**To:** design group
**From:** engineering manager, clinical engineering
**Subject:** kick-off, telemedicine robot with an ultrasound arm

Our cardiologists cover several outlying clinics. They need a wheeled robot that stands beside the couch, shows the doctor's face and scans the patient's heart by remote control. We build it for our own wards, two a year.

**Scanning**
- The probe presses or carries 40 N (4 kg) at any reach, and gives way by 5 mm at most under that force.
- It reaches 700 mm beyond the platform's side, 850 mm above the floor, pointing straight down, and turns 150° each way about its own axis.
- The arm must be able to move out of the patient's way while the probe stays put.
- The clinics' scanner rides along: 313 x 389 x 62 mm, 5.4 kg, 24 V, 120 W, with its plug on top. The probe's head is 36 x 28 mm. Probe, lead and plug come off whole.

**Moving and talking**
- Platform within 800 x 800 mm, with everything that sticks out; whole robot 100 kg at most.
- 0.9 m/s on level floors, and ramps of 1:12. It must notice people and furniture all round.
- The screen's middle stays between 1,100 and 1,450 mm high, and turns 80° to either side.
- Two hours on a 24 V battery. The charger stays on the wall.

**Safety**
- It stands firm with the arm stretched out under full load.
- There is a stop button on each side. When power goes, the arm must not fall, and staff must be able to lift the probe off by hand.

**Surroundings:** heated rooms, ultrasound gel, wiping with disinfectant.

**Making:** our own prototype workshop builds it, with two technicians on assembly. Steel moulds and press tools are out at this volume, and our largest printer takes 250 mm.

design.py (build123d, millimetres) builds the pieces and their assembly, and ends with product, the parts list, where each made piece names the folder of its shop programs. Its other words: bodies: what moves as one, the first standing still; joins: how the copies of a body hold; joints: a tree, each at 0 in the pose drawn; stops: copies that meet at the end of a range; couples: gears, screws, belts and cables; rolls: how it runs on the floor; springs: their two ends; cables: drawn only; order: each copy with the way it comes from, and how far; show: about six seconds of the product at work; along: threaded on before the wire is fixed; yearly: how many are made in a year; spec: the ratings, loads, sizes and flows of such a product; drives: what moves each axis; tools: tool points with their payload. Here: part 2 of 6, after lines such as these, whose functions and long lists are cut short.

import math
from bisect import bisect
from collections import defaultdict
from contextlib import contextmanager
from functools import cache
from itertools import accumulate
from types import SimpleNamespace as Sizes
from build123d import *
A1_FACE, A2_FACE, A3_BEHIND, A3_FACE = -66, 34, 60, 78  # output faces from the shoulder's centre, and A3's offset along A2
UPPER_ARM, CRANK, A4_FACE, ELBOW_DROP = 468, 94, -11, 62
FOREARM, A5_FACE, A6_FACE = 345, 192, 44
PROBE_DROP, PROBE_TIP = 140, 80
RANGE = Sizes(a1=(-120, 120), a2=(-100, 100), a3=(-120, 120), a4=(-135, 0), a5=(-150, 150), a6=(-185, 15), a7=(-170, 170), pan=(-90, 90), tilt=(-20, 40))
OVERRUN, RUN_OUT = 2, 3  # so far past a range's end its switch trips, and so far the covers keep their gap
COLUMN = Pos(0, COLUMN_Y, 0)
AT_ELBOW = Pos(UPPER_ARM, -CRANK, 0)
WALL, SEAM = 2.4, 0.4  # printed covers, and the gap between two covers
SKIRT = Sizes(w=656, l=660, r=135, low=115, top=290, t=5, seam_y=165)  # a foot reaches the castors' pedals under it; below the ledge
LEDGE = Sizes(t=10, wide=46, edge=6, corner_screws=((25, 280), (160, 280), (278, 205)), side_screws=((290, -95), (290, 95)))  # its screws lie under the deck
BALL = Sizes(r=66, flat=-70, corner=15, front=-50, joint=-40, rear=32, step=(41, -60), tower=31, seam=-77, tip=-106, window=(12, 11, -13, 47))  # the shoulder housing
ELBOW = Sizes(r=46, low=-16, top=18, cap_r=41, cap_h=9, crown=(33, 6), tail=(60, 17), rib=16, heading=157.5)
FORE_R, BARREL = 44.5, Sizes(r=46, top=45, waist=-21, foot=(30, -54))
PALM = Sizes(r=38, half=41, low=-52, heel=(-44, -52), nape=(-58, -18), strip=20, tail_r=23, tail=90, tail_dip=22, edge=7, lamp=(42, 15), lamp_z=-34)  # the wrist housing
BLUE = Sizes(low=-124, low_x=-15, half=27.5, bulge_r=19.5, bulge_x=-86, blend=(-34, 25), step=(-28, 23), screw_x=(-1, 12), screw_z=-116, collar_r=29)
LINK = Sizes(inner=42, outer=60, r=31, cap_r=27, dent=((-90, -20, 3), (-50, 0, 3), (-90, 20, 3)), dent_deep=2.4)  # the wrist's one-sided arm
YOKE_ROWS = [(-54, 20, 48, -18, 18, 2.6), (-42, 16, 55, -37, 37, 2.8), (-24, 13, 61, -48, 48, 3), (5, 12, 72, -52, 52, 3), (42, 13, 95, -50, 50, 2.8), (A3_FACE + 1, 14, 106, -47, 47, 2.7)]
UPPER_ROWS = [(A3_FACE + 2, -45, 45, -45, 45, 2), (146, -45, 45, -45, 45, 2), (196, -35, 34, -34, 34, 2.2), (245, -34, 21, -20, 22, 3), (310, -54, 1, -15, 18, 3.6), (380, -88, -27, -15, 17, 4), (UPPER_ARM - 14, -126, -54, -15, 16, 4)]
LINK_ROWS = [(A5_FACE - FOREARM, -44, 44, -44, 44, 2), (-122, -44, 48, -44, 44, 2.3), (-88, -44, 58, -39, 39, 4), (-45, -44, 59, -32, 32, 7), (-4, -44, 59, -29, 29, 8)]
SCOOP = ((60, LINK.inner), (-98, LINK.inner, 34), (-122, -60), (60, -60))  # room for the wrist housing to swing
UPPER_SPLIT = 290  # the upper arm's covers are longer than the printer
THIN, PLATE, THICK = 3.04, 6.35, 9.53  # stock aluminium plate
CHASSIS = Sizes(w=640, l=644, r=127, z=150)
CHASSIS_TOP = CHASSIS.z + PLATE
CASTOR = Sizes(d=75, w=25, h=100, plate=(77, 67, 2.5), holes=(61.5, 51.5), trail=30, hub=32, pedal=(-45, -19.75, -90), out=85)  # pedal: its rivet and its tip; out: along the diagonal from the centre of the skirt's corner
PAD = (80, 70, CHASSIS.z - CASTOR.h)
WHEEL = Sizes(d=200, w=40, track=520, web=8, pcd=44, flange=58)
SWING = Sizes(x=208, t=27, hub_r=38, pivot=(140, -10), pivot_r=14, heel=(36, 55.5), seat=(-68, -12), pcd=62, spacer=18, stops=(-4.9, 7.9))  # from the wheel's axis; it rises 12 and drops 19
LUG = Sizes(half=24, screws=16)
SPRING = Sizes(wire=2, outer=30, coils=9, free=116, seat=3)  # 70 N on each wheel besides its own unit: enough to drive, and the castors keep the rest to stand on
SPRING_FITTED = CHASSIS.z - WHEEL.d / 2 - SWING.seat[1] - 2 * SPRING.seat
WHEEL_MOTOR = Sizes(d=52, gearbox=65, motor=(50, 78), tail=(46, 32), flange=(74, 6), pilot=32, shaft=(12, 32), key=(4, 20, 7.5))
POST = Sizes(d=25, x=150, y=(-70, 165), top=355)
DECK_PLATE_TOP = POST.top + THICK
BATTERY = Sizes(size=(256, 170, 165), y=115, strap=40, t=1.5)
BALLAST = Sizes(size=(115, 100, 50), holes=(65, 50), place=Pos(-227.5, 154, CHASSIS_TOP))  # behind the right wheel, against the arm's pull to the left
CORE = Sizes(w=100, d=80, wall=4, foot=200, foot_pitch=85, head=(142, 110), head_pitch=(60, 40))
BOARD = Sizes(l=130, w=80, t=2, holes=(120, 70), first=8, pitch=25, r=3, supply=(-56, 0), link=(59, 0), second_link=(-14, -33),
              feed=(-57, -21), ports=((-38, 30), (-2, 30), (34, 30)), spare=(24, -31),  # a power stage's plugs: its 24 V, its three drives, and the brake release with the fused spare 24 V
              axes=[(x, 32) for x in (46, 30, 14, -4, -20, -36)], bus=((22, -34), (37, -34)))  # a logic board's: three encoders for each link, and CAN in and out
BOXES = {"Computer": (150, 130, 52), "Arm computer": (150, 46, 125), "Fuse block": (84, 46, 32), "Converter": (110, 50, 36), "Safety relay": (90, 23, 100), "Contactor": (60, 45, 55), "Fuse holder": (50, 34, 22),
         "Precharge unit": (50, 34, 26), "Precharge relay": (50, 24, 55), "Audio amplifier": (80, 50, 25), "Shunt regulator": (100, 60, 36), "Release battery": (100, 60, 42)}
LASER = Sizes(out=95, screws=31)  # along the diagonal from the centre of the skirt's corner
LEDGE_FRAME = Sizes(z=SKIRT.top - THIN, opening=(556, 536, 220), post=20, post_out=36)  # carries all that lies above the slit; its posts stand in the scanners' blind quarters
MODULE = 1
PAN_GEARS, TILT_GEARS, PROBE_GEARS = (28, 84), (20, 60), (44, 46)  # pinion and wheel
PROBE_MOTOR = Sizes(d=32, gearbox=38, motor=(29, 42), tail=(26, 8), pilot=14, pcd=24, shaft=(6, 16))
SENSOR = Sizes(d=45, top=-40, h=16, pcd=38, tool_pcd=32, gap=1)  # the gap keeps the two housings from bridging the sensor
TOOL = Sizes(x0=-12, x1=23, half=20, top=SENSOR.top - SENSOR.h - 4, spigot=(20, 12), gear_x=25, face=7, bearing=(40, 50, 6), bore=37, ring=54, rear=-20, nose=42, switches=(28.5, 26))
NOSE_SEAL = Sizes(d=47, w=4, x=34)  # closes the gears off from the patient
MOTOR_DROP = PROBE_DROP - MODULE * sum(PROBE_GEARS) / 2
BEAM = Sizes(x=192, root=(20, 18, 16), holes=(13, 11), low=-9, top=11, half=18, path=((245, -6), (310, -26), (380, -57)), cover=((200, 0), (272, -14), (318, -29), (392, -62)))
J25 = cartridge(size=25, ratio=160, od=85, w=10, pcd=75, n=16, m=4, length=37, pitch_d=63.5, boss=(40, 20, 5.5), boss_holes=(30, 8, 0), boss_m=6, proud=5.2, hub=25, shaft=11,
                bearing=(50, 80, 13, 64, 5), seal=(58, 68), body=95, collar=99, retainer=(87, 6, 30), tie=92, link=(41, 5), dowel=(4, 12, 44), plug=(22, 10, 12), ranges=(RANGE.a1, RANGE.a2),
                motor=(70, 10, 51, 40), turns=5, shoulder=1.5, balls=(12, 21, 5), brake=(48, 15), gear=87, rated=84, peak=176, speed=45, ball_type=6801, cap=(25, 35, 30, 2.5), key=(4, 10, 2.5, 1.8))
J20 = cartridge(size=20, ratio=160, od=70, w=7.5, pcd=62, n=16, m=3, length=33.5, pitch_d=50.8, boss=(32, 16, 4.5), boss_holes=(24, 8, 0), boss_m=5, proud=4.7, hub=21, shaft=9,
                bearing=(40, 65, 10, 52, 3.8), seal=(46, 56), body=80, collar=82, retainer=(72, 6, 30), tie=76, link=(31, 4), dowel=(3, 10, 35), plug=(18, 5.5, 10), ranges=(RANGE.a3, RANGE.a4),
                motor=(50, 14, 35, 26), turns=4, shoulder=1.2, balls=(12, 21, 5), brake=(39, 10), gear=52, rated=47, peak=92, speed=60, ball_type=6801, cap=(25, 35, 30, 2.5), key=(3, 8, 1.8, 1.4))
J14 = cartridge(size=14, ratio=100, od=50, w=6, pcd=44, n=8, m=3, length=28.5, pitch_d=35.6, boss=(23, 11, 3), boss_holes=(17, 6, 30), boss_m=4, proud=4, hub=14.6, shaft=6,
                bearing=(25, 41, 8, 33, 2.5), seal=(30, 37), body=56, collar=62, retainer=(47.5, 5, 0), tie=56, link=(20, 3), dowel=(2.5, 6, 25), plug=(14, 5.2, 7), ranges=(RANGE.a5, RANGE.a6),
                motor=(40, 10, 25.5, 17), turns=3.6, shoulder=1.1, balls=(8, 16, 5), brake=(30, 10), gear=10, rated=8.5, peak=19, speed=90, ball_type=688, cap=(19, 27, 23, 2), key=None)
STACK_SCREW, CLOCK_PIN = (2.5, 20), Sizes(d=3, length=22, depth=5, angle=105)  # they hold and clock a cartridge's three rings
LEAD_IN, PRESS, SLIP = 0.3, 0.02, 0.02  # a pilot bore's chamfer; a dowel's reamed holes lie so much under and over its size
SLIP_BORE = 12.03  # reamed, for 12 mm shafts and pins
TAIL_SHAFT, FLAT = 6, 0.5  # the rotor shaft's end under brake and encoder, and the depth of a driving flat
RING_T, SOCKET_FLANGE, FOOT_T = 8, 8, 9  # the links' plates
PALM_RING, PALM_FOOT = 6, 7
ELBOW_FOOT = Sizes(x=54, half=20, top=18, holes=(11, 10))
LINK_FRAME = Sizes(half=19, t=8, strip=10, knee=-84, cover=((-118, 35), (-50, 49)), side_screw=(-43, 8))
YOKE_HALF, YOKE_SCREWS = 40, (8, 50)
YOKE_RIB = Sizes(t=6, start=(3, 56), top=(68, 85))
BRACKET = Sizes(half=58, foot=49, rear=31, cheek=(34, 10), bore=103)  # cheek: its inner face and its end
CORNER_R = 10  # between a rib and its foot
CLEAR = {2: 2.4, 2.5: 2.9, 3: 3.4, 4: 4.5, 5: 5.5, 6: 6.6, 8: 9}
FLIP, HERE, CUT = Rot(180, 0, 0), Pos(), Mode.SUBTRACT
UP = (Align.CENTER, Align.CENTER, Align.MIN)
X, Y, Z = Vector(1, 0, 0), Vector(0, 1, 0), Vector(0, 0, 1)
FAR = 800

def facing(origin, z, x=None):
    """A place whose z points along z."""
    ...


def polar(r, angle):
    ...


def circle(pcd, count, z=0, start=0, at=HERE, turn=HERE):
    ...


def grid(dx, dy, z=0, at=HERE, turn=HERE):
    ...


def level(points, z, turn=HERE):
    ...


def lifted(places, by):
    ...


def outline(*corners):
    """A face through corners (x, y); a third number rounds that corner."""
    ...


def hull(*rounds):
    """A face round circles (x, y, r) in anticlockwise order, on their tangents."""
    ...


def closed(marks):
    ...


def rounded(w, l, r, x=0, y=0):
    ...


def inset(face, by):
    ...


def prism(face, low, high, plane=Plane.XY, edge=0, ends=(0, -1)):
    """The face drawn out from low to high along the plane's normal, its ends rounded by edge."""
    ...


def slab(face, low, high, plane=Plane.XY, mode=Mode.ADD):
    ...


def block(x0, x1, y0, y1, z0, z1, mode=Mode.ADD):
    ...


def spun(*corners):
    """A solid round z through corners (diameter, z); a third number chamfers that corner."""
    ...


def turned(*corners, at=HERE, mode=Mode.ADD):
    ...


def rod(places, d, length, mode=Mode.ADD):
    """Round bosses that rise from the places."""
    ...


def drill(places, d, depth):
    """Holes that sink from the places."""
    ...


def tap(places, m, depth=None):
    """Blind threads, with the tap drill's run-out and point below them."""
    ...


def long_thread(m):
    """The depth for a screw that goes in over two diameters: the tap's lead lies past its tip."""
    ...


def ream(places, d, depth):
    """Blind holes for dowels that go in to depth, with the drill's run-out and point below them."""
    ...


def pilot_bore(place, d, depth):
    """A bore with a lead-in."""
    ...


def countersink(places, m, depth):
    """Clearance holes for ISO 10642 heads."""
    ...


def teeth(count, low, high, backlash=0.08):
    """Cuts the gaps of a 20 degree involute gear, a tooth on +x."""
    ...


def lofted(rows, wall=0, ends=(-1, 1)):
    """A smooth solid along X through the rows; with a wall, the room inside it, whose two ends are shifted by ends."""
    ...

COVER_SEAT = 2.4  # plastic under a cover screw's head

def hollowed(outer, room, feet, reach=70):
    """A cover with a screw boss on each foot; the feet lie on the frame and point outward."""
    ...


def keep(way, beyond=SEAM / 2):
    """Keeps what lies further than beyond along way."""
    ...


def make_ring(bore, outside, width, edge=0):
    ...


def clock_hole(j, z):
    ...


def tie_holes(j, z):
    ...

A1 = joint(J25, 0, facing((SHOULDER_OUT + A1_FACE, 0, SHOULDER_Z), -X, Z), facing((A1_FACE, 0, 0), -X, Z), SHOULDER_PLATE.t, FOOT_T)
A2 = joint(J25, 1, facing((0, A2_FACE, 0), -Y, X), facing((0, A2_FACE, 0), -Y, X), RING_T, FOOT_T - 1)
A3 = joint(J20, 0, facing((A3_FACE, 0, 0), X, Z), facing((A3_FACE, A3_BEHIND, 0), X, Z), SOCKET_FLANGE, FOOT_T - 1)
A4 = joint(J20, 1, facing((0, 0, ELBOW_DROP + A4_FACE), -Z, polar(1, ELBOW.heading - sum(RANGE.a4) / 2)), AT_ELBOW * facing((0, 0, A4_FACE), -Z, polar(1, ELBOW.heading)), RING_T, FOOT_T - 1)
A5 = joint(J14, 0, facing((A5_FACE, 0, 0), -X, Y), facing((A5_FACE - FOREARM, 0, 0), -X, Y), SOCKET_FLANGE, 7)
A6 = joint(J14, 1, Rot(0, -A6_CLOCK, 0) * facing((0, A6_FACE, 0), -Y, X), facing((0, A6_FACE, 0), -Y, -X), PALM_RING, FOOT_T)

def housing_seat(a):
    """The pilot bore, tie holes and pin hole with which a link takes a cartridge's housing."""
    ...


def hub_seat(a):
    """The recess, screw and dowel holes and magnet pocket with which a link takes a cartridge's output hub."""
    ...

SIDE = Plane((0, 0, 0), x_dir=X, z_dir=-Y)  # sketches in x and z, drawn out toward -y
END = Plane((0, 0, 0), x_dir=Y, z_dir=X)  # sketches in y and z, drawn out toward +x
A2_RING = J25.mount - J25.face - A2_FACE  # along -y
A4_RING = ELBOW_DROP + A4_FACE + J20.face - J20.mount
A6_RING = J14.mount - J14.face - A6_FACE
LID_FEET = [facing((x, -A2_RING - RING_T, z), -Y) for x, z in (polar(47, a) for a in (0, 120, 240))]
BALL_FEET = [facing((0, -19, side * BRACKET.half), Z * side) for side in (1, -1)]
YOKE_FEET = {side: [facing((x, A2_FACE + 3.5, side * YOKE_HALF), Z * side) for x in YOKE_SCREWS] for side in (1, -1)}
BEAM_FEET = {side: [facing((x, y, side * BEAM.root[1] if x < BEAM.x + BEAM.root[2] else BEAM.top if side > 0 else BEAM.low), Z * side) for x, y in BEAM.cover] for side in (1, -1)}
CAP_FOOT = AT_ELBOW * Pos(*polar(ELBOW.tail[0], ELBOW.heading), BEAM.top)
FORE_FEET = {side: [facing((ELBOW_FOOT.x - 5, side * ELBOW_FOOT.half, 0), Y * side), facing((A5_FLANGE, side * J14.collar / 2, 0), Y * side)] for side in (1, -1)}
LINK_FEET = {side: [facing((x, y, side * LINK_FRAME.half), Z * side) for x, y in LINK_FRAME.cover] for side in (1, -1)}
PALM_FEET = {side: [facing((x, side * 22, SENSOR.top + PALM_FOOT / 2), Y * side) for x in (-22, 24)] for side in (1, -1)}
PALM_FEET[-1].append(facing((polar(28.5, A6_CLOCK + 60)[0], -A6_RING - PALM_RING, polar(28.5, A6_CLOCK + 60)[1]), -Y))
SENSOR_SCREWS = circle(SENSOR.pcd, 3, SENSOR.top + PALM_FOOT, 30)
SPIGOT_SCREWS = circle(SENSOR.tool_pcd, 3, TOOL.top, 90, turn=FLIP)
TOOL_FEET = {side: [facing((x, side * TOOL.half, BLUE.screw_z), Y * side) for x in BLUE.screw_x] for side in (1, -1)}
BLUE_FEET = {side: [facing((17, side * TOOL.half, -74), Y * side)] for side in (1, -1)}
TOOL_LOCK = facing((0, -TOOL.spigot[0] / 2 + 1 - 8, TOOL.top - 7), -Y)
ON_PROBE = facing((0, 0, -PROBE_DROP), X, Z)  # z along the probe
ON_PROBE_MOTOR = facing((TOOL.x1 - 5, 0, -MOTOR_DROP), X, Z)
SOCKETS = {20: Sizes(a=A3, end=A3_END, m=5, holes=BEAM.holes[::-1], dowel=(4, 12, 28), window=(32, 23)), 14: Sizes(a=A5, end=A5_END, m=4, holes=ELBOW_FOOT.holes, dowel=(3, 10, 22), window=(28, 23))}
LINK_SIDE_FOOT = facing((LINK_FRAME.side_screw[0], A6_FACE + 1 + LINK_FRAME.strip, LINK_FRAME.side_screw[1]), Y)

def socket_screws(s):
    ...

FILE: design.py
def socket_dowels(s):
    """Two pins place a socket on its link and carry the joint's torque."""
    return circle(s.dowel[2], 2, s.end, 90, turn=FLIP)


def socket_window(s):
    """Over the joint's plug, which two fingers pull and take out through it; it lies where the wall is cut through."""
    (wide, long), j = s.window, s.a.j
    return facing((0, math.sqrt(j.barrel ** 2 - wide ** 2) / 2 - 1, j.back - 2 + long / 2), Y) * rounded(wide, long, 4)


def socket_seat(s):
    ream([s.a.housing * place for place in socket_dowels(s)], s.dowel[0] - PRESS, s.dowel[1] / 2)


def make_shoulder_bracket():
    """Carries A2 on A1's hub; two cheeks round A2's housing close the corner."""
    b, back, front = BRACKET, A1_FACE - 1, A1_FACE - 1 + FOOT_T + 1
    with BuildPart() as bracket:
        slab(outline((back, -b.foot, 1), (front - 1, -b.half, 1), (b.half + 1, -b.half, b.half - 1), (b.half + 1, b.half, b.half - 1), (front - 1, b.half, 1), (back, b.foot, 1)), -b.rear, A2_RING + RING_T, SIDE)
        slab(outline((front, -b.cheek[0], CORNER_R), (0, -b.cheek[0]), (0, b.cheek[0]), (front, b.cheek[0], CORNER_R)), -b.rear, A2_RING, SIDE, CUT)
        rod([facing((0, -A2_RING, 0), Y)], b.bore, A2_RING + b.rear, CUT)
        block(b.cheek[1], 2 * b.half, -A2_RING, b.rear, -b.half, b.half, CUT)
        housing_seat(A2)
        hub_seat(A1)
        drill(LID_FEET, 3, RING_T)
        drill(BALL_FEET, 3, b.half - b.bore / 2 + 0.5)
    return bracket.part


def yoke_slope():
    """What is cut away over the ribs."""
    rib = YOKE_RIB
    return outline((rib.start[0] - 1, rib.start[1]), rib.start, rib.top, (rib.start[0] - 1, rib.top[1]))


def make_yoke():
    """Carries A3's hub on A2's; a rib along each edge makes it a channel."""
    rib, face, foot = YOKE_RIB, A2_FACE + A2.grip, A3_FACE + 1
    inner = YOKE_HALF - rib.t
    with BuildPart() as yoke:
        slab(outline((rib.start[0] - YOKE_HALF, -YOKE_HALF, YOKE_HALF - 0.5), (foot, -YOKE_HALF, 1), (foot, YOKE_HALF, 1), (rib.start[0] - YOKE_HALF, YOKE_HALF, YOKE_HALF - 0.5)), -rib.top[1], 1 - A2_FACE, SIDE)
        slab(outline((-FAR, face), (rib.start[0], face), rib.start, rib.top, (-FAR, rib.top[1])), -YOKE_HALF, YOKE_HALF, mode=CUT)
        slab(outline((-FAR, -inner), (foot - FOOT_T, -inner, CORNER_R), (foot - FOOT_T, inner, CORNER_R), (-FAR, inner)), -rib.top[1], -face, SIDE, CUT)
        hub_seat(A2)
        hub_seat(A3)
        tap(YOKE_FEET[1] + YOKE_FEET[-1], 3)
    return yoke.part


def make_motor_socket(size):
    """Takes the motor of a roll joint and carries its link."""
    s = SOCKETS[size]
    j = s.a.j
    bore, top = j.barrel + 0.2, j.mount + SOCKET_FLANGE
    with BuildPart() as socket:
        turned((bore, j.mount, 0.5), (j.collar, j.mount, 0.4), (j.collar, top, 0.4), (j.barrel + 4, top), (j.barrel + 4, s.end, 0.6), (0, s.end), (0, s.end - 6), (bore, s.end - 6))
        drill(tie_holes(j, top), CLEAR[3], SOCKET_FLANGE)
        drill([clock_hole(j, top)], CLOCK_PIN.d + 0.1, SOCKET_FLANGE)
        drill(socket_screws(s), CLEAR[s.m], 6)
        drill(lifted(socket_dowels(s), 6), s.dowel[0] + SLIP, 6)
        extrude(socket_window(s), j.barrel, dir=Y, mode=CUT)
        if size == 14:
            drill([A5.housing.inverse() * FORE_FEET[side][1] for side in (1, -1)], 3, (j.collar - bore) / 2 + 1)
    return socket.part


def make_upper_arm_beam():
    half, high, length = BEAM.root
    edge = lambda side: [(x, y + side * BEAM.half, 60) for x, y in BEAM.path] + [(UPPER_ARM, -CRANK + side * BEAM.half)]
    with BuildPart() as beam:
        slab(outline((BEAM.x, -half), (BEAM.x + length + 4, -half, 10), *edge(-1), *edge(1)[::-1], (BEAM.x + length + 4, half, 10), (BEAM.x, half)), BEAM.low, BEAM.top)
        rod([AT_ELBOW * Pos(0, 0, BEAM.low)], J20.body, BEAM.top - BEAM.low)
        fillet([e for e in beam.edges().filter_by(Axis.Z) if e.center().X > BEAM.path[-1][0] + 30 and e.center().X < UPPER_ARM], 10)
        rod([AT_ELBOW * Pos(0, 0, A4_FACE - 1)], J20.body, BEAM.low - A4_FACE + 1)
        block(BEAM.x, BEAM.x + length, -half, half, -high, high)
        drill([AT_ELBOW * Pos(0, 0, BEAM.top)], 58, BEAM.top - A4_FACE - A4.grip)
        hub_seat(A4)
        tap([facing((BEAM.x, y * BEAM.holes[0], z * BEAM.holes[1]), -X) for y in (-1, 1) for z in (-1, 1)], 5)
        socket_seat(SOCKETS[20])
        tap(BEAM_FEET[1] + BEAM_FEET[-1] + [CAP_FOOT], 3)
    return beam.part


def make_elbow_bracket():
    """Holds A4's housing and carries the forearm's socket."""
    f = ELBOW_FOOT
    with BuildPart() as bracket:
        slab(hull((0, 0, 42), (f.x - 1, 1 - f.half, 1), (f.x - 1, f.half - 1, 1)), A4_RING - RING_T, A4_RING)
        slab(rounded(FOOT_T, 2 * f.half, 1, f.x - FOOT_T / 2), A4_RING, f.top)
        housing_seat(A4)
        drill([facing((f.x, y * f.holes[0], f.holes[1]), X) for y in (-1, 1)], 4, FOOT_T)
        tap([facing((f.x, y * f.holes[0], -f.holes[1]), X) for y in (-1, 1)], 4)
        socket_seat(SOCKETS[14])
        tap([FORE_FEET[side][0] for side in (1, -1)], 3)
    return bracket.part


def make_wrist_frame():
    """Reaches from A5's hub round one side to A6's; its knee fills the cover."""
    f, x0, y0 = LINK_FRAME, A5_FACE - FOREARM - 1, A6_FACE + 1
    with BuildPart() as frame:
        slab(outline((x0, -f.half, 1), (x0 + f.t, -f.half, 1), (x0 + f.t, f.half, 7), (f.knee - 23, f.half, 1), (f.knee - 17, y0, 28), (-36, y0, 7), (-29, y0 - 2, 7), (18, y0 - 2, 1), (18, y0 + f.t, 1),
                     (-16, y0 + f.t, 7), (-23, y0 + f.strip, 7), (f.knee, y0 + f.strip, 40), (f.knee - 40, 40, 40), (x0, 35, 1)), -f.half, f.half)
        hub_seat(A5)
        hub_seat(A6)
        tap(LINK_FEET[1] + LINK_FEET[-1], 3)
        drill([LINK_SIDE_FOOT], 3, f.strip)
    return frame.part


def make_wrist_bracket():
    """Holds A6's housing and carries the force sensor."""
    foot = rounded(58, PALM_FOOT, 1, 1, SENSOR.top + PALM_FOOT / 2)
    with BuildPart() as bracket:
        slab(hull((0, 0, 33), (-27, SENSOR.top + 1, 1), (29, SENSOR.top + 1, 1)), A6_RING, A6_RING + PALM_RING, SIDE)
        slab(foot, -22, 22, SIDE)
        housing_seat(A6)
        drill(SENSOR_SCREWS, CLEAR[3], PALM_FOOT)
        tap(PALM_FEET[1] + PALM_FEET[-1][:2], 3)
        drill(PALM_FEET[-1][2:], 3, PALM_RING)
    return bracket.part


# ---------------------------------------------------------------- tool; its inside
def make_force_sensor():
    with BuildPart() as sensor:
        turned((0, SENSOR.top), (SENSOR.d, SENSOR.top, 0.5), (SENSOR.d, SENSOR.top - SENSOR.h, 0.5), (0, SENSOR.top - SENSOR.h))
        drill(lifted(SENSOR_SCREWS, -PALM_FOOT), 3, 6)
        drill(lifted(SPIGOT_SCREWS, -4), 3, 5.5)
    return sensor.part


def make_tool_spigot():
    """The quick mount: a 20 mm pilot with a notch for the locking screw, whose lip catches a loosened tool."""
    d, length = TOOL.spigot
    with BuildPart() as spigot:
        turned((0, TOOL.top + 4), (SENSOR.d, TOOL.top + 4, 0.4), (SENSOR.d, TOOL.top, 0.4), (d - 0.03, TOOL.top), (d - 0.03, TOOL.top - length + 0.5, 0.8), (0, TOOL.top - length + 0.5))
        countersink(SPIGOT_SCREWS, 3, 4)
        block(-d, d, -d, 1 - d / 2, TOOL.top - length + 2.2, TOOL.top - 3, CUT)
    return spigot.part


def probe_motor_screws():
    return circle(PROBE_MOTOR.pcd, 4, 5, 45, ON_PROBE_MOTOR)


def beyond(axis, by):
    """The two angles that lie so far outside an axis's range."""
    low, high = getattr(RANGE, axis)
    return low - by, high + by


A7_SWITCHES = [ON_PROBE * Pos(*polar(TOOL.switches[0], TOOL.switches[1] + 180 + end), TOOL.x0 + 3) * FLIP for end in beyond("a7", OVERRUN)]  # the magnet covers both at either end of the travel
ON_SLEEVE_COLLAR = Pos(0, 0, TOOL.x0) * Rot(0, 0, 90 + TOOL.switches[1])
A7_MAGNET = facing((0, TOOL.bearing[0] / 2 + 1.5, -4), Y)
PROBE_SCREWS = [facing((0, side * (TOOL.bearing[0] / 2 + 4.4), TOOL.x0 - 4), Y * side) for side in (-1, 1)]  # through collar and sleeve; their tips key the inserts


def tool_outline():
    """Seen along the probe: a bar on the bearings' ring."""
    with BuildSketch() as frame:
        add(outline((-TOOL.half, TOOL.top, 1), (-TOOL.half, -PROBE_DROP), (TOOL.half, -PROBE_DROP), (TOOL.half, TOOL.top, 1)))
        with Locations((0, -PROBE_DROP)):
            Circle(TOOL.ring / 2)
        fillet([v for v in frame.vertices() if abs(abs(v.X) - TOOL.half) < 0.01 and v.Y < -MOTOR_DROP], 8)
    return frame.sketch.face()


TOOL_OUTLINE = tool_outline()


def make_tool_frame():
    with BuildPart() as frame:
        slab(TOOL_OUTLINE, TOOL.x0, TOOL.x1, END)
        drill([ON_PROBE * Pos(0, 0, TOOL.x1)], TOOL.bearing[1] - 2.5, TOOL.x1 - TOOL.x0)
        for mouth in (ON_PROBE * Pos(0, 0, TOOL.x1), ON_PROBE * Pos(0, 0, TOOL.x0) * FLIP):
            pilot_bore(mouth, *TOOL.bearing[1:])
        rod([ON_PROBE_MOTOR * FLIP], PROBE_MOTOR.d + 1, TOOL.x1 - TOOL.x0, CUT)
        rod([ON_PROBE_MOTOR], PROBE_MOTOR.pilot, 5, CUT)
        countersink(probe_motor_screws(), 3, 5)
        drill(lifted(A7_SWITCHES, 3), 4.1, 3)
        pilot_bore(Pos(0, 0, TOOL.top), *TOOL.spigot)
        drill([TOOL_LOCK * Pos(0, 0, TOOL.half + TOOL_LOCK.position.Y)], 5, TOOL.half - 8)
        tap(TOOL_FEET[1] + TOOL_FEET[-1], 3, 6)
        tap(BLUE_FEET[1] + BLUE_FEET[-1], 3)
    return frame.part


def make_probe_sleeve():
    """Turns in two thin bearings; its gear is cut on it. The probe's head passes through its bore."""
    d, bore, g0, g1, tip = TOOL.bearing[0], TOOL.bore, TOOL.gear_x, TOOL.gear_x + TOOL.face, MODULE * (PROBE_GEARS[1] + 2)
    with BuildPart() as sleeve:
        turned((bore, TOOL.rear, 0.4), (d + 0.01, TOOL.rear, 0.4), (d + 0.01, TOOL.x1), (d + 2.4, TOOL.x1), (d + 2.4, g0), (tip, g0), (tip, g1), (d, g1), (d, TOOL.nose, 0.8), (bore, TOOL.nose, 0.3))
        teeth(PROBE_GEARS[1], g0, g1)
        drill(lifted(PROBE_SCREWS, -3), CLEAR[3], 4)
    return sleeve.part


def make_nose_seal():
    bore, outside, w = TOOL.bearing[0], NOSE_SEAL.d, NOSE_SEAL.w
    with BuildPart() as seal:
        turned((bore + 1.5, 0), (outside, 0, 0.3), (outside, w), (outside - 1.6, w), (outside - 1.6, 1), (bore + 3, 1), (bore + 1.6, w), (bore, w), (bore, w - 1))
    return seal.part


def collar_screw(bore):
    return facing((bore / 2 + 4, 0, -4), X)


def make_collar(bore, magnet=None, screws=()):
    """Holds a shaft against its bearing's inner ring."""
    with BuildPart() as collar:
        turned((bore + 0.06, 0), (bore + 2.4, 0), (bore + 2.4, -0.8), (bore + 9, -0.8, 0.4), (bore + 9, -7.5, 0.6), (bore + 0.06, -7.5, 0.3))
        drill(lifted([collar_screw(bore), *screws], 1), 3, 6)
        if magnet:
            drill(lifted([magnet], 3), 4.1, 6)
    return collar.part


def make_sleeve_collar():
    return make_collar(TOOL.bearing[0], A7_MAGNET, [ON_SLEEVE_COLLAR.inverse() * place for place in PROBE_SCREWS])


PROBE_ROWS = [(-22, -11, 11, -10, 10, 2.2), (-4, -13, 13, -11.5, 11.5, 2.4), (18, -12.5, 12.5, -11, 11, 2.4), (40, -14, 14, -12, 12, 2.4), (54, -18, 18, -14, 14, 2.6), (68, -17.5, 17.5, -13, 13, 3.2), (PROBE_TIP, -14.5, 14.5, -10, 10, 4.5)]


def make_probe():
    with BuildPart() as probe:
        add(lofted(PROBE_ROWS))
        turned((0, -21), (19, -21), (18, -34), (13, -40), (7, -66), (0, -66), at=facing((0, 0, 0), X))
    return probe.part


def make_probe_lens():
    with BuildPart() as lens:
        add(prism(rounded(25, 15, 3), PROBE_TIP, PROBE_TIP + 1.5, END, 1, (-1,)))
    return lens.part


def make_probe_insert():
    """One of two half shells that take the probe's grip; they go into the sleeve from behind with it, up to their cone."""
    d, rear = TOOL.bore - 0.3, TOOL.rear
    with BuildPart() as insert:
        turned((0, rear - 13), (24, rear - 13), (TOOL.bearing[0], rear - 3), (TOOL.bearing[0], rear), (d, rear), (d, TOOL.nose, 1), (0, TOOL.nose), at=facing((0, 0, 0), X))
        add(lofted(PROBE_ROWS, -0.1), mode=CUT)
        turned((0, -21), (19.6, -21), (18.6, -34), (0, -34), at=facing((0, 0, 0), X), mode=CUT)
        drill([facing((PROBE_SCREWS[0].position.Z, d / 2, 0), Y)], CLEAR[3], 2.6)
        keep(Y)
    return insert.part


def pinion_screw(motor, z):
    return facing((motor.shaft[0] / 2 - FLAT + 4, 0, z), X)


def make_gear(count, bore, low, high, hub, hub_low, hub_high, screw, m=3):
    """A spur gear with a hub and a set screw."""
    tip = MODULE * (count + 2)
    with BuildPart() as gear:
        rod([Pos(0, 0, low)], tip, high - low)
        teeth(count, low, high)
        rod([Pos(0, 0, hub_low)], hub, hub_high - hub_low)
        Hole(bore / 2)
        rod([facing((0, 0, screw.position.Z), X)], m, hub, CUT)
    return gear.part


PROBE_PINION_Z = TOOL.gear_x - TOOL.x1 + 5
PROBE_PINION_SCREW = pinion_screw(PROBE_MOTOR, PROBE_PINION_Z + 7)


def make_probe_pinion():
    z = PROBE_PINION_Z
    return make_gear(PROBE_GEARS[0], PROBE_MOTOR.shaft[0], z - 1, z + 4, 15, z + 4, z + 10, PROBE_PINION_SCREW, 4)


def blue_body(wall):
    top, heel, front, low = PALM.low - SENSOR.gap, PALM.heel[0], PALM.r, BLUE.low
    side = outline((front + 9, top + 9), (heel, top + 9), (heel, top - 14, 3), (BLUE.low_x - 5, top - 32, 20), (BLUE.low_x + 1, low - 9), (front + 9, low - 9))
    with BuildPart() as body:
        for z in (top + wall, low - wall):
            half = BLUE.half + (PALM.half - BLUE.half) * (z - low) / (PALM.low - low)
            with BuildSketch(Plane.XY.offset(z)):
                add(rounded(2 * (front - wall) + 40, 2 * (half - wall), PALM.edge - wall, -20))
        loft()
        slab(inset(side, wall), -60, 60, SIDE, Mode.INTERSECT)
        for way in (-1, 1):  # the heel is a narrower block
            x, y = BLUE.step[0] + wall, way * (BLUE.step[1] - wall)
            slab(outline((x, y, 2 + wall), (x, way * 60), (-70, way * 60), (-70, y)), low, top + 9, mode=CUT)
        if not wall:  # the bulge blends into the body
            (start, wide), r = BLUE.blend, BLUE.bulge_r
            flare = closed([[Vector(0, start)], [Vector(r - 0.2, start), Vector(r + 1.1, start + 9), Vector(wide, BLUE.low_x - 1)], [Vector(0, BLUE.low_x - 1)]])
            add(facing((0, 0, -MOTOR_DROP), X, Z) * Solid.revolve(Plane.XZ * flare, 360, Axis.Z))
        add(prism(Face(Wire.make_circle(BLUE.bulge_r - wall)), BLUE.bulge_x + wall, 0, Plane((0, 0, -MOTOR_DROP), x_dir=Y, z_dir=X), 14 - wall, (0,)))
    return body.part


def make_tool_shell(side):
    """Half of the blue housing; side 1 is the left."""
    with BuildPart() as shell:
        hollowed(blue_body(0), blue_body(WALL), BLUE_FEET[side] + lifted(TOOL_FEET[side], 3))
        rod([ON_PROBE * Pos(0, 0, -40)], TOOL.bearing[0] + 10.4, 40, CUT)
        rod([ON_PROBE * Pos(0, 0, NOSE_SEAL.x - 1.5)], 2 * BLUE.collar_r + SEAM, 20, CUT)
        if side < 0:
            slab(hull((-4, TOOL.top - 11, 4), (3, TOOL.top - 4, 4)), 0, 60, SIDE, CUT)  # the key reaches the locking screw
        drill([Pos(-17, 0, BLUE.bulge_r - MOTOR_DROP + 4)], 22, 13)  # A7's lead
        drill([facing((BLUE.bulge_x + 16, side * 20, -MOTOR_DROP), Y * side)], 5, 12)  # vent
        keep(Y * side)
    return shell.part


def make_probe_collar():
    """The white band under the probe's bearings; its front ring carries the seal."""
    r, top, wall = BLUE.collar_r, BLUE.low - SEAM, NOSE_SEAL.x - 1.2
    with BuildPart() as collar:
        slab(hull((0, -PROBE_DROP, r), (BLUE.half, top, 0), (0, -MOTOR_DROP, 0), (-BLUE.half, top, 0)), TOOL.x0, PALM.r, END)
        block(TOOL.x0, PALM.r, -r, r, top, 0, CUT)
        block(BLUE.screw_x[0] - 7, BLUE.screw_x[1] + 7, -TOOL.half - 3, TOOL.half + 3, BLUE.low - 2, BLUE.screw_z + 5)
        slab(inset(TOOL_OUTLINE, -0.1), TOOL.x0, wall, END, CUT)
        rod([ON_PROBE * Pos(0, 0, wall)], 2 * r, PALM.r - wall)
        drill([ON_PROBE * Pos(0, 0, PALM.r)], TOOL.bearing[0] + 1.6, PALM.r - wall)
        pilot_bore(ON_PROBE * Pos(0, 0, PALM.r), NOSE_SEAL.d, NOSE_SEAL.w)
        drill(lifted(TOOL_FEET[1] + TOOL_FEET[-1], 3), CLEAR[3], 3)
    return collar.part


# ---------------------------------------------------------------- arm covers
def ball_outline():
    r, c = BALL.r, BALL.corner
    return outline((BALL.flat, c - r, 6), (BALL.flat + c, -r, 6), (r, -r, r), (r, r, r), (BALL.flat + c, r, 6), (BALL.flat, r - c, 6))


def make_shoulder_shell():
    with BuildPart() as shell:
        hollowed(prism(ball_outline(), -BALL.rear, -BALL.joint - SEAM, SIDE), prism(inset(ball_outline(), WALL), -BALL.rear - 1, 1 - BALL.joint, SIDE), BALL_FEET)
        block(BALL.flat - 1, BALL.flat + 5, -60, 60, -BRACKET.foot - 1.6, BRACKET.foot + 1.6, CUT)
    return shell.part


TOWER_LEAD = facing((0, BALL.seam, BALL.tower), Z)  # A2's cable lies in the seam, so its plug passes no hole
TOWER_SCREW = facing((0, BALL.seam - 5, -BALL.tower), -Z)


def make_shoulder_lid():
    """The front of the shoulder, with the tower over A2's brake and encoder."""
    def body(wall):
        plate = prism(inset(ball_outline(), wall), -BALL.joint - wall, -BALL.front - wall, SIDE, 5 - wall, (-1,))
        step, tower = 2 * (BALL.step[0] - wall), 2 * (BALL.tower - wall)
        return plate.fuse(SIDE.location * spun((0, 44), (step, 44), (step, -BALL.step[1] - wall, 1.5), (tower, -BALL.step[1] - wall), (tower, -BALL.seam + wall), (0, -BALL.seam + wall)))
    with BuildPart() as lid:
        hollowed(body(0), body(WALL), LID_FEET, 12)
        for foot in LID_FEET:
            rod([foot], 9.6, COVER_SEAT)
            rod([foot], CLEAR[3], COVER_SEAT, CUT)
        rod([facing((BALL.flat - 1, 0, 0), X)], J25.body + 3, 4, CUT)
        bore = 2 * (BALL.tower - WALL)
        lip = spun((bore - 4.4, -4), (bore + 0.4, -4), (bore + 0.4, 0), (bore - 0.3, 0), (bore - 0.3, 9, 0.6), (bore - 4.4, 9))  # the cap's seat, open over the joint's leads
        add(facing((0, BALL.seam, 0), -Y) * (lip & prism(rounded(2 * bore, bore, 1, 0, 8 - bore / 2), -4, 9)))
        rod([TOWER_SCREW * Pos(0, 0, -10.5)], 7, 7)
        drill([TOWER_SCREW], 2.3, 11)
        drill([TOWER_LEAD], 9, 8)
        slab(rounded(*BALL.window[:2], 1, *BALL.window[2:]), -BALL.front - WALL - 1, -BALL.front + 1, SIDE, CUT)
    return lid.part


def make_tower_cap():
    """The tower's front; with it off, A2's plug stands free."""
    def body(wall):
        return prism(Face(Wire.make_circle(BALL.tower - wall)), SEAM - BALL.seam - wall, -BALL.tip - wall, SIDE, 3 - wall, (-1,))
    with BuildPart() as cap:
        add(body(0).cut(body(WALL)))
        drill([TOWER_LEAD], 9, 8)
        drill([TOWER_SCREW], 3.2, 2 * WALL)
    return cap.part


def clip_pads(places):
    """Pads for the clips; the screws' pilot holes go right through them."""
    rod([place * FLIP for place in lifted(places, -0.1)], 14, 8)
    drill(places, 2.3, 9)


YOKE_CLIP = facing((56, 100, -22), (-0.25, 0.93, -0.25))


@cache
def yoke_bodies():
    return lofted(YOKE_ROWS), lofted(YOKE_ROWS, WALL, (WALL, 1))


def make_yoke_cover(side):
    with BuildPart() as cover:
        hollowed(*yoke_bodies(), YOKE_FEET[side])
        keep(Y, A2_FACE - 1 + SEAM)
        if side < 0:
            clip_pads([YOKE_CLIP])
        keep(Z * side)
    return cover.part


def make_yoke_toe():
    """Closes the upper arm's root beside the shoulder."""
    with BuildPart() as toe:
        add(yoke_bodies()[0])
        keep(X, A3_FACE - 7)
        keep(-Y, 1 - A2_FACE)
        for end in beyond("a2", RUN_OUT):  # room for the shoulder while A2 stops behind its end switch
            add(Rot(0, end, 0) * prism(inset(ball_outline(), -1), -A2_FACE, 0, SIDE), mode=CUT)
    return toe.part


CLIP_PLACES = [facing((168, -38.5, 17), (0.15, -0.9, 0.42)), facing((238, -34, 11), (0, -0.93, 0.36))]
A3_LEAD = A3.housing.position.X + J20.tail + 1
FORE_CLIP = Rot(235, 0, 0) * facing((140, FORE_R + 1, 0), Y)  # under the forearm


@cache
def upper_bodies():
    def body(wall):
        disc = AT_ELBOW * prism(Face(Wire.make_circle(ELBOW.r - wall)), ELBOW.low + wall, ELBOW.top - wall, edge=4 - wall)
        return lofted(UPPER_ROWS, wall).fuse(disc)
    return body(0), body(WALL)


def make_upper_cover(side, far):
    """Side 1 is the top; far is the length toward the elbow."""
    with BuildPart() as cover:
        hollowed(*upper_bodies(), BEAM_FEET[side][2:] if far else BEAM_FEET[side][:2])
        keep(Z * side)
        keep(X, UPPER_SPLIT + SEAM / 2) if far else keep(-X, SEAM / 2 - UPPER_SPLIT)
        if far and side < 0:
            drill([AT_ELBOW], J20.body + 2, 30)
        if far and side > 0:
            rod([AT_ELBOW], 60, 30, CUT)
            rod([CAP_FOOT], 10.4, 30, CUT)
        if not far:
            drill([facing((A3_LEAD, -50, 0), -Y)], 9, 20)  # A3's leads
        if not far and side > 0:
            clip_pads(CLIP_PLACES)
    return cover.part


def make_elbow_cap():
    """Its x points up the arm."""
    drop = hull((0, 0, ELBOW.cap_r), (ELBOW.tail[0], 0, ELBOW.tail[1]))
    foot, top = Pos(ELBOW.tail[0], 0, BEAM.top), ELBOW.top + ELBOW.cap_h
    with BuildPart() as cap:
        add(prism(drop, ELBOW.top, top, edge=5, ends=(-1,)))
        add(prism(Face(Wire.make_circle(ELBOW.crown[0])), top, top + ELBOW.crown[1], edge=4, ends=(-1,)))
        slab(outline((ELBOW.crown[0] - 6, top), (ELBOW.tail[0] - 6, top), (ELBOW.crown[0] + 4, top + ELBOW.crown[1] - 1.5, 12), (ELBOW.crown[0] - 6, top + ELBOW.crown[1] - 1.5)), -ELBOW.rib / 2, ELBOW.rib / 2, SIDE)
        rod([Pos(0, 0, ELBOW.top - 3)], 59.6, 3)
        rod([Pos(0, 0, ELBOW.top - 3)], 55, ELBOW.cap_h + ELBOW.crown[1], CUT)
        rod([foot], 9.6, ELBOW.top - BEAM.top)
        rod([foot], CLEAR[3], COVER_SEAT, CUT)
        rod(lifted([foot], COVER_SEAT), 6.4, 30, CUT)
    return cap.part


SLEEVE_D, BRAID_D = 20, 10  # the arm's harness, and the hand's


def clip_reach(d):
    """From a clip's foot to the middle of its ring, and from there to its eye."""
    return 0.56 * d + 5.8


def make_cable_clip(d=SLEEVE_D):
    """An open ring for the harness, with a slit eye that the probe's lead snaps into; it stands on z = 0."""
    reach = clip_reach(d)
    with BuildPart() as clip:
        with BuildSketch(END):
            with Locations((0, reach)):
                Circle(reach - 3)
            with Locations((0, 3.5)):
                Rectangle(14, 7)
            with Locations((reach, reach)):
                Circle(6)
                Circle(3.3, mode=CUT)
            with Locations((reach + 5, reach)):
                Rectangle(8, 4.8, mode=CUT)
            with Locations((0, reach)):
                Circle(reach - 5.8, mode=CUT)
            with Locations((0, reach + 0.65 * d)):
                Rectangle(0.7 * d, 0.6 * d, mode=CUT)
        extrude(amount=8, both=True)
        rod([HERE], 3.2, 8, CUT)
        rod([Pos(0, 0, 3)], 6.2, 6, CUT)
    return clip.part


FORE_IN = facing((82, -FORE_R, -4), -Y)  # where the harness enters the forearm


def forearm_body(wall):
    barrel = spun((0, BARREL.top + wall), (2 * (BARREL.r - wall), BARREL.top + wall), (2 * (BARREL.r - wall), BARREL.waist + wall / 2, 4), (2 * (BARREL.foot[0] - wall / 2), BARREL.foot[1] + wall, 3), (0, BARREL.foot[1] + wall))
    tube = Solid.make_cylinder(FORE_R - wall, A5_FACE - 1 + wall - 14, Plane((14, 0, 0), x_dir=Y, z_dir=X))
    return (Rot(0, 0, 180) * barrel).fuse(tube)


def make_forearm_cover(side):
    with BuildPart() as cover:
        hollowed(forearm_body(0), forearm_body(WALL), FORE_FEET[side])
        keep(Y * side)
        if side < 0:
            drill(lifted([FORE_IN], 2), 24, 10)
            clip_pads([FORE_CLIP])
        else:
            drill([facing((A5_FACE - 9, *polar(FORE_R, 45)), (0, 1, 1))], 4, 2 * WALL)  # vent
    return cover.part


WRIST_PORT = facing((-108.5, -2.7, 20), (1, -0.24, 0))  # a dished vent in the wrist's root


@cache
def link_bodies():
    def body(wall):
        disc = prism(Face(Wire.make_circle(LINK.r - wall)), wall - LINK.outer, -LINK.inner + 3, SIDE, 4 - wall, (0,))
        scoop = inset(outline(*SCOOP), -wall)
        dent = prism(inset(outline(*LINK.dent), -wall), -LINK.outer - 9, LINK.dent_deep + wall - LINK.outer, SIDE)
        return lofted(LINK_ROWS, wall).fuse(disc).cut(prism(scoop, -60, 60), dent)
    return body(0), body(WALL)


def make_wrist_link_cover(side):
    with BuildPart() as cover:
        hollowed(*link_bodies(), LINK_FEET[side])
        slab(rounded(58, 2 * LINK_FRAME.half + 1, 4, -9), -A6_FACE - 2, 0, SIDE, CUT)
        if side > 0:
            turned((0, 1), (15, 1), (7, -1.4), (7, -6), (0, -6), at=WRIST_PORT, mode=CUT)
            rod([LINK_SIDE_FOOT], 9.6, 3)
            countersink(lifted([LINK_SIDE_FOOT], 4), 3, 4)
            rod(lifted([LINK_SIDE_FOOT], 4), 7, 1, CUT)  # a spot face opens the countersink through the crowned skin
        keep(Z * side)
    return cover.part


def make_wrist_disc():
    with BuildPart() as disc:
        add(prism(Face(Wire.make_circle(LINK.cap_r)), 0, 2.4, edge=1.5, ends=(-1,)))
    return disc.part


ON_TAIL = Rot(0, -PALM.tail_dip, 0) * facing((0, 0, 0), -X)  # z along the wrist housing's tail
NAPE = math.degrees(math.atan2(PALM.nape[1], PALM.nape[0] + 10) - math.acos((PALM.r - 10) / math.hypot(PALM.nape[0] + 10, PALM.nape[1])))  # the way that the housing's flat back faces
PALM_IN, PALM_HOLE = Rot(0, -NAPE, 0) * facing((PALM.r, -28, 15), X), 15  # where the braid enters; the hole passes A6's plug
ON_TAIL_SLOT = (*polar(1, 125), 0)  # the way that the slot in the tail faces
TOOL_LEAD = Pos(-32, 0, PALM.low + 3)


def palm_outline():
    return hull((0, 0, PALM.r), (PALM.nape[0] + 10, PALM.nape[1], 10), (PALM.heel[0] + 3, PALM.low + 3, 3), (PALM.r - 3, PALM.low + 3, 3))


@cache
def palm_bodies():
    def body(wall):
        with BuildPart() as part:
            slab(inset(palm_outline(), wall), wall - PALM.half, PALM.half - wall, SIDE)
            fillet([e for e in part.edges() if abs(abs(e.center().Y) - PALM.half + wall) < 0.01], 2.9 - wall)
            add(ON_TAIL * prism(Face(Wire.make_circle(PALM.tail_r - wall)), 30, PALM.tail - wall, edge=9 - wall, ends=(-1,)))
        return part.part
    return body(0), body(WALL)


def strip_zone(gap):
    return prism(outline((-10 - gap, 60), (-10 - gap, PALM.low + 6 - gap), (60, PALM.low + 6 - gap), (60, 60)), -PALM.strip - gap, PALM.strip + gap, SIDE)

def make_wrist_shell(side):
    """Half of the white wrist housing; side 1 is toward the link."""
    with BuildPart() as shell:
        hollowed(*palm_bodies(), PALM_FEET[side])
        add(strip_zone(0), mode=CUT)
        drill([Pos(0, 0, PALM.low + 3)], SENSOR.d + 4, 4)
        drill([TOOL_LEAD], 7, 4)
        drill([facing((0, side * PALM.half, 0), Y * side)], J14.body + 1.5 if side > 0 else J14.brake[0] + 6, WALL + 0.5)
        for z in (62, 72):  # the tail's joints
            turned((2 * PALM.tail_r - 1.2, z), (2 * PALM.tail_r + 2, z), (2 * PALM.tail_r + 2, z + 0.8), (2 * PALM.tail_r - 1.2, z + 0.8), at=ON_TAIL, mode=CUT)
        if side < 0:
            drill(lifted([PALM_IN], 1), PALM_HOLE, WALL + 3)
            add(ON_TAIL * Location(Plane((0, 0, 0), x_dir=ON_TAIL_SLOT, z_dir=Z)) * prism(rounded(8, 2, 0.5, PALM.tail_r), 52, 78), mode=CUT)
        keep(Y * side)
    return shell.part


ON_LAMP = facing((PALM.r, 0, PALM.lamp_z), X)


def make_wrist_strip():
    with BuildPart() as strip:
        slab(palm_outline(), -PALM.strip, PALM.strip, SIDE)
        slab(inset(palm_outline(), WALL), -PALM.strip, PALM.strip, SIDE, CUT)
        add(strip_zone(0), mode=Mode.INTERSECT)
        slab(rounded(PALM.lamp[0] - 6.2, PALM.lamp[1] - 1.2, 6.2, 0, PALM.lamp_z), 30, 40, END, CUT)
    return strip.part


def make_wrist_lamp():
    """The lit cap of the button that frees A4 to A6; it lies 1.5 below its bezel's rim, so only a fingertip reaches it."""
    with BuildPart() as lamp:
        add(prism(rounded(PALM.lamp[0] - 9.4, PALM.lamp[1] - 4.4, 5), 0.5, 2, edge=1, ends=(-1,)))
    return lamp.part


def make_lamp_bezel():
    with BuildPart() as bezel:
        add(prism(rounded(PALM.lamp[0] - 2.4, PALM.lamp[1] + 2, 8), 0, 3.5, edge=1.2, ends=(-1,)))
        slab(rounded(PALM.lamp[0] - 6.6, PALM.lamp[1] - 1.6, 6), -5, 0)
        slab(rounded(PALM.lamp[0] - 9.2, PALM.lamp[1] - 4.2, 5.1), -0.7, 3.5, mode=CUT)
    return bezel.part


def make_encoder_cap():
    """The grey teardrop over A6's encoder."""
    with BuildPart() as cap:
        add(prism(hull((0, 0, 20), (-19, -11, 10)), 0, 6.4, edge=2.5, ends=(-1,)))
        rod([HERE], J14.brake[0] + 3, 4, CUT)
    return cap.part


def make_sensor_amplifier():
    with BuildPart() as amplifier:
        turned((0, 56), (2 * (PALM.tail_r - WALL) - 0.2, 56, 1), (2 * (PALM.tail_r - WALL) - 0.2, 79, 1), (0, 79))
    return amplifier.part


# ---------------------------------------------------------------- platform; its inside
CORNER = Vector(SKIRT.w / 2 - SKIRT.r, SKIRT.l / 2 - SKIRT.r)
CORNERS = {(sx, sy): facing((sx * CORNER.X, sy * CORNER.Y, 0), Z, (-sy, sx, 0)) for sx in (-1, 1) for sy in (-1, 1)}  # -y runs out along the diagonal
CASTOR_PLACES = [corner * Pos(0, -CASTOR.out, CASTOR.h) for corner in CORNERS.values()]
AXLE_Z = WHEEL.d / 2
SIDES = (HERE, Rot(0, 0, 180))
# A wheel unit: z points outward along the axle from the swing arm's inner face, x to the rear on the left and to the front on the right, y up.
# Both arms trail, so the left unit (hand -1) is the right one's mirror image.
ON_AXLES = {hand: side * Location(Plane((SWING.x, 0, AXLE_Z), x_dir=Y, z_dir=X)) for hand, side in zip((-1, 1), SIDES)}
LUG_Z = (-THICK - 0.5, SWING.t + 0.5)
LUG_TOP = CHASSIS.z - AXLE_Z
WHEEL_SEAT = WHEEL.track / 2 - SWING.x - WHEEL.web / 2
POST_PLACES = [(side * POST.x, y) for side in (-1, 1) for y in POST.y]
STRAP = Sizes(half=BATTERY.size[1] / 2 + 0.3, toe=24, r=3)
STRAP_SCREWS = [(0, BATTERY.y + side * (BATTERY.size[1] / 2 + 14)) for side in (-1, 1)]
BASE_BOXES = [("Computer", Pos(-62, -185) * Rot(0, 0, 90)), ("Fuse block", Pos(172, -145) * Rot(0, 0, 90)), ("Converter", Pos(-190, 0) * Rot(0, 0, 90)), ("Safety relay", Pos(190, 0) * Rot(0, 0, 90)),
              ("Contactor", Pos(-68, -45)), ("Contactor", Pos(-68, 3)), ("Fuse holder", Pos(65, -45)), ("Precharge unit", Pos(65, 3)), ("Shunt regulator", Pos(-72, 260)), ("Release battery", Pos(72, 260)),
              ("Precharge relay", Pos(142, -12) * Rot(0, 0, 90)), ("Audio amplifier", Pos(-170, -150) * Rot(0, 0, 90))]
BASE_STACK = Pos(66, -195, CHASSIS_TOP) * Rot(0, 0, -90)
LASER_CORNERS = [CORNERS[side, side] for side in (-1, 1)]
LASER_PLACE = Pos(0, -LASER.out, LEDGE_FRAME.z) * Rot(0, 180, 0)  # it hangs under the ledge frame
LEDGE_POSTS = [tuple((corner * Pos(0, -LEDGE_FRAME.post_out)).position)[:2] for corner in CORNERS.values()]
BLOCK = Sizes(w=24, leg=30, t=5, hole=19, end_x=(40, 165), side_y=(-150, 0, 150))
PANELS = [(sx, sy) for sx in (-1, 1) for sy in (-1, 1, 0)]  # the skirt's corners and sides
CHASSIS_GROMMETS = level(((-20, -85), (20, -85)), CHASSIS_TOP)  # the wheel motors' cables
CHOCKS = [facing((side * (BATTERY.size[0] / 2 + 0.3), BATTERY.y, CHASSIS_TOP), Z, X * side) for side in (-1, 1)]
FOOT_SCREWS = [COLUMN * Pos(i * CORE.foot_pitch, k * CORE.foot_pitch, DECK_PLATE_TOP + THICK) for i in (-1, 0, 1) for k in (-1, 0, 1) if i or k]


def skirt_blocks(sx, sy, upper=False):
    """A panel's blocks stand on the chassis, and hang under the ledge frame."""
    z, way = (LEDGE_FRAME.z, -Z) if upper else (CHASSIS_TOP, Z)
    return ([facing((sx * x, sy * (SKIRT.l / 2 - SKIRT.t), z), way, Y * -sy) for x in BLOCK.end_x if sy]
            + [facing((sx * (SKIRT.w / 2 - SKIRT.t), y, z), way, X * -sx) for y in ([sy * (SKIRT.seam_y + 15)] if sy else BLOCK.side_y)])


def block_screws(blocks, plate):
    return [place * Pos(BLOCK.hole, 0, -plate) * FLIP for place in blocks]


def ledge_screws(sx, sy):
    return level([(sx * x, (sy or 1) * y) for x, y in (LEDGE.corner_screws if sy else LEDGE.side_screws)], SKIRT.top + LEDGE.t)


def box_screws(name, at):
    return [at * Pos(side * (BOXES[name][0] / 2 + 7), 0, 2) for side in (-1, 1)]


def pivot_place(hand):
    return Pos(hand * SWING.pivot[0], SWING.pivot[1])


def lug_screws(z):
    """From the pivot."""
    return [facing((side * LUG.screws, LUG_TOP - SWING.pivot[1], z + THICK / 2), Y) for side in (-1, 1)]


def spring_place(hand=1):
    return facing((hand * SWING.seat[0], SWING.seat[1], SWING.t / 2), Y)


def laser_screws(at):
    return [at * Pos(side * LASER.screws, 0, 3) for side in (-1, 1)]


def make_chassis():
    top = lambda places: [Pos(p.position.X, p.position.Y, CHASSIS_TOP) for p in places]
    with BuildPart() as chassis:
        slab(rounded(CHASSIS.w, CHASSIS.l, CHASSIS.r), CHASSIS.z, CHASSIS_TOP)
        for side in (-1, 1):
            slab(rounded(WHEEL.w + 8, WHEEL.d - 4, 6, side * WHEEL.track / 2), CHASSIS.z, CHASSIS_TOP, mode=CUT)
        drill(top([hole for place in CASTOR_PLACES for hole in grid(*CASTOR.holes, at=place)] + level(POST_PLACES, 0)), CLEAR[8], PLATE)
        drill(top([axle * pivot_place(hand) * hole for hand, axle in ON_AXLES.items() for z in LUG_Z for hole in lug_screws(z)]), CLEAR[5], PLATE)
        drill(block_screws(CHOCKS + [place for panel in PANELS for place in skirt_blocks(*panel)], PLATE), CLEAR[4], PLATE)
        drill(level(LEDGE_POSTS, CHASSIS_TOP) + grid(*BALLAST.holes, at=BALLAST.place), CLEAR[6], PLATE)
        drill(top([hole for name, at in BASE_BOXES for hole in box_screws(name, at)]
                  + level(STRAP_SCREWS, 0) + [axle * spring_place(hand) for hand, axle in ON_AXLES.items()]), 4, PLATE)
        drill(top(grid(*BOARD.holes, at=BASE_STACK)), 3, PLATE)
        drill(CHASSIS_GROMMETS, 20, PLATE)
    return chassis.part


def make_castor_pad():
    with BuildPart() as pad:
        Box(*PAD, align=UP)
        with GridLocations(*CASTOR.holes, 2, 2):
            Hole(CLEAR[8] / 2)
    return pad.part


def make_castor_plate():
    length, wide, t = CASTOR.plate
    with BuildPart() as plate:
        slab(rounded(length, wide, 6), -t, 0)
        drill(grid(*CASTOR.holes), 8.2, t)
        turned((0, -t), (36, -t), (46, -6.5), (10, -6.5), (10, -14.2), (15, -14.2), (10, -16.6), (0, -16.6))  # upper race and king pin
    return plate.part


CASTOR_AXLE = facing((-CASTOR.trail, 0, CASTOR.d / 2 - CASTOR.h), Y)
CASTOR_RIVET = facing((CASTOR.pedal[0], 0, CASTOR.pedal[1]), -Y)


def make_castor_fork():
    with BuildPart() as fork:
        slab(hull((-CASTOR.trail, CASTOR.d / 2 - CASTOR.h, 10), (22, -17, 3), (22, -12, 0.5), (-24, -12, 0.5), (*CASTOR.pedal[:2], 5)), -CASTOR.hub / 2 - 2.5, CASTOR.hub / 2 + 2.5, SIDE)
        block(-60, 60, -CASTOR.hub / 2, CASTOR.hub / 2, -90, -14, CUT)
        block(-60, -25, -CASTOR.hub, CASTOR.hub, CASTOR.pedal[1] + 5.2, 0, CUT)
        rod(lifted([CASTOR_RIVET], -CASTOR.hub / 2 - 3.5), 5, CASTOR.hub + 7)
        turned((0, -11.5), (50, -11.5), (46, -6.6), (0, -6.6))
        drill([HERE], 10.2, 20)
        rod(lifted([CASTOR_AXLE], -CASTOR.hub / 2 - 4), 8, CASTOR.hub + 8)
    return fork.part


def make_castor_pedal():
    """Trodden down, it locks wheel and swivel for the examination."""
    x, z, tip = CASTOR.pedal
    knee, half = (x - 13.5, z - 2, 1.3), CASTOR.hub / 2 - 0.4
    with BuildPart() as pedal:
        slab(hull((x, z, 4), knee), -half, half, SIDE)
        slab(hull(knee, (tip, z - 7.5, 1.3)), -half, half, SIDE)
        rod(lifted([CASTOR_RIVET], -half), 5.2, 2 * half, CUT)
    return pedal.part


def make_castor_wheel():
    w, hub = CASTOR.w / 2, CASTOR.hub / 2 - 0.2
    with BuildPart() as wheel:
        turned((8.2, -hub), (18, -hub), (18, -5), (52, -5), (56, -w), (CASTOR.d, -w, 3), (CASTOR.d, w, 3), (56, w), (52, 5), (18, 5), (18, hub), (8.2, hub), at=CASTOR_AXLE)
    return wheel.part


def make_swing_arm(hand=1):
    """Its hub meets the chassis when the wheel rises, its heel when the wheel drops."""
    (px, py), (hx, hy), (sx, sy), r = SWING.pivot, SWING.heel, SWING.seat, SWING.pivot_r
    with BuildPart() as arm:
        slab(outline((sx - 16, sy, 3), (sx - 16, sy - 14, 6), (0, -SWING.hub_r + 6, 20), (px + r, py - r, 14), (px + hx, py + hy), (px + hx - 12, py + hy), (px - 10, py + r + 2, 20), (0, 20), (0, sy)), 0, SWING.t)
        rod([HERE], 2 * SWING.hub_r, SWING.t)
        fillet([e for e in arm.edges().filter_by(Axis.Z) if abs(math.hypot(e.center().X, e.center().Y) - SWING.hub_r) < 0.01 and abs(e.center().Y) > 1], 8)
        pilot_bore(FLIP, 42, 24)
        rod([HERE], 37, SWING.t, CUT)
        rod([Pos(px, py)], 16, SWING.t, CUT)
        tap(circle(SWING.pcd, 4, 0, 45, turn=FLIP), 5, long_thread(5))
        tap([spring_place()], 4, long_thread(4))
        if hand < 0:
            mirror(about=Plane.YZ, mode=Mode.REPLACE)
    return arm.part


def make_pivot_bush():
    with BuildPart() as bush:
        turned((SLIP_BORE, -0.4, 0.3), (16.06, -0.4, 0.4), (16.06, SWING.t + 0.4, 0.4), (SLIP_BORE, SWING.t + 0.4, 0.3))
    return bush.part


PIN_SCREW = facing((0, -6 - 6, THICK / 2), -Y)


def make_pivot_lug():
    top = LUG_TOP - SWING.pivot[1]
    with BuildPart() as lug:
        slab(outline((-LUG.half, top), (-13, -13, 9), (13, -13, 9), (LUG.half, top)), 0, THICK)
        rod([HERE], 12, THICK, CUT)
        tap(lug_screws(0), 5)
        drill(lifted([PIN_SCREW], 1), 4, 8)
    return lug.part


def make_pivot_pin():
    low, high = LUG_Z[0] - 1, LUG_Z[1] + THICK + 1
    with BuildPart() as pin:
        turned((0, low), (11.95, low, 0.8), (11.95, high, 0.8), (0, high))
    return pin.part


def make_spring_seat():
    with BuildPart() as seat:
        turned((0, 0), (SPRING.outer - 1, 0), (SPRING.outer - 1, SPRING.seat), (SPRING.outer - 2 * SPRING.wire - 0.6, SPRING.seat), (SPRING.outer - 2 * SPRING.wire - 0.6, 7, 1.5), (0, 7))
        countersink([Pos(0, 0, 7)], 4, 7)
    return seat.part


def make_wheel_spring():  # drawn as the tube that its coils fill
    return make_ring(SPRING.outer - 2 * SPRING.wire, SPRING.outer, SPRING_FITTED)


AXLE_SCREW = facing((-WHEEL_MOTOR.shaft[0] / 2 - 4, 0, -7), -X)
KEYWAY = Sizes(w=WHEEL_MOTOR.key[0], to=7.8, low=-13, high=WHEEL_SEAT + 5)  # DIN 6885
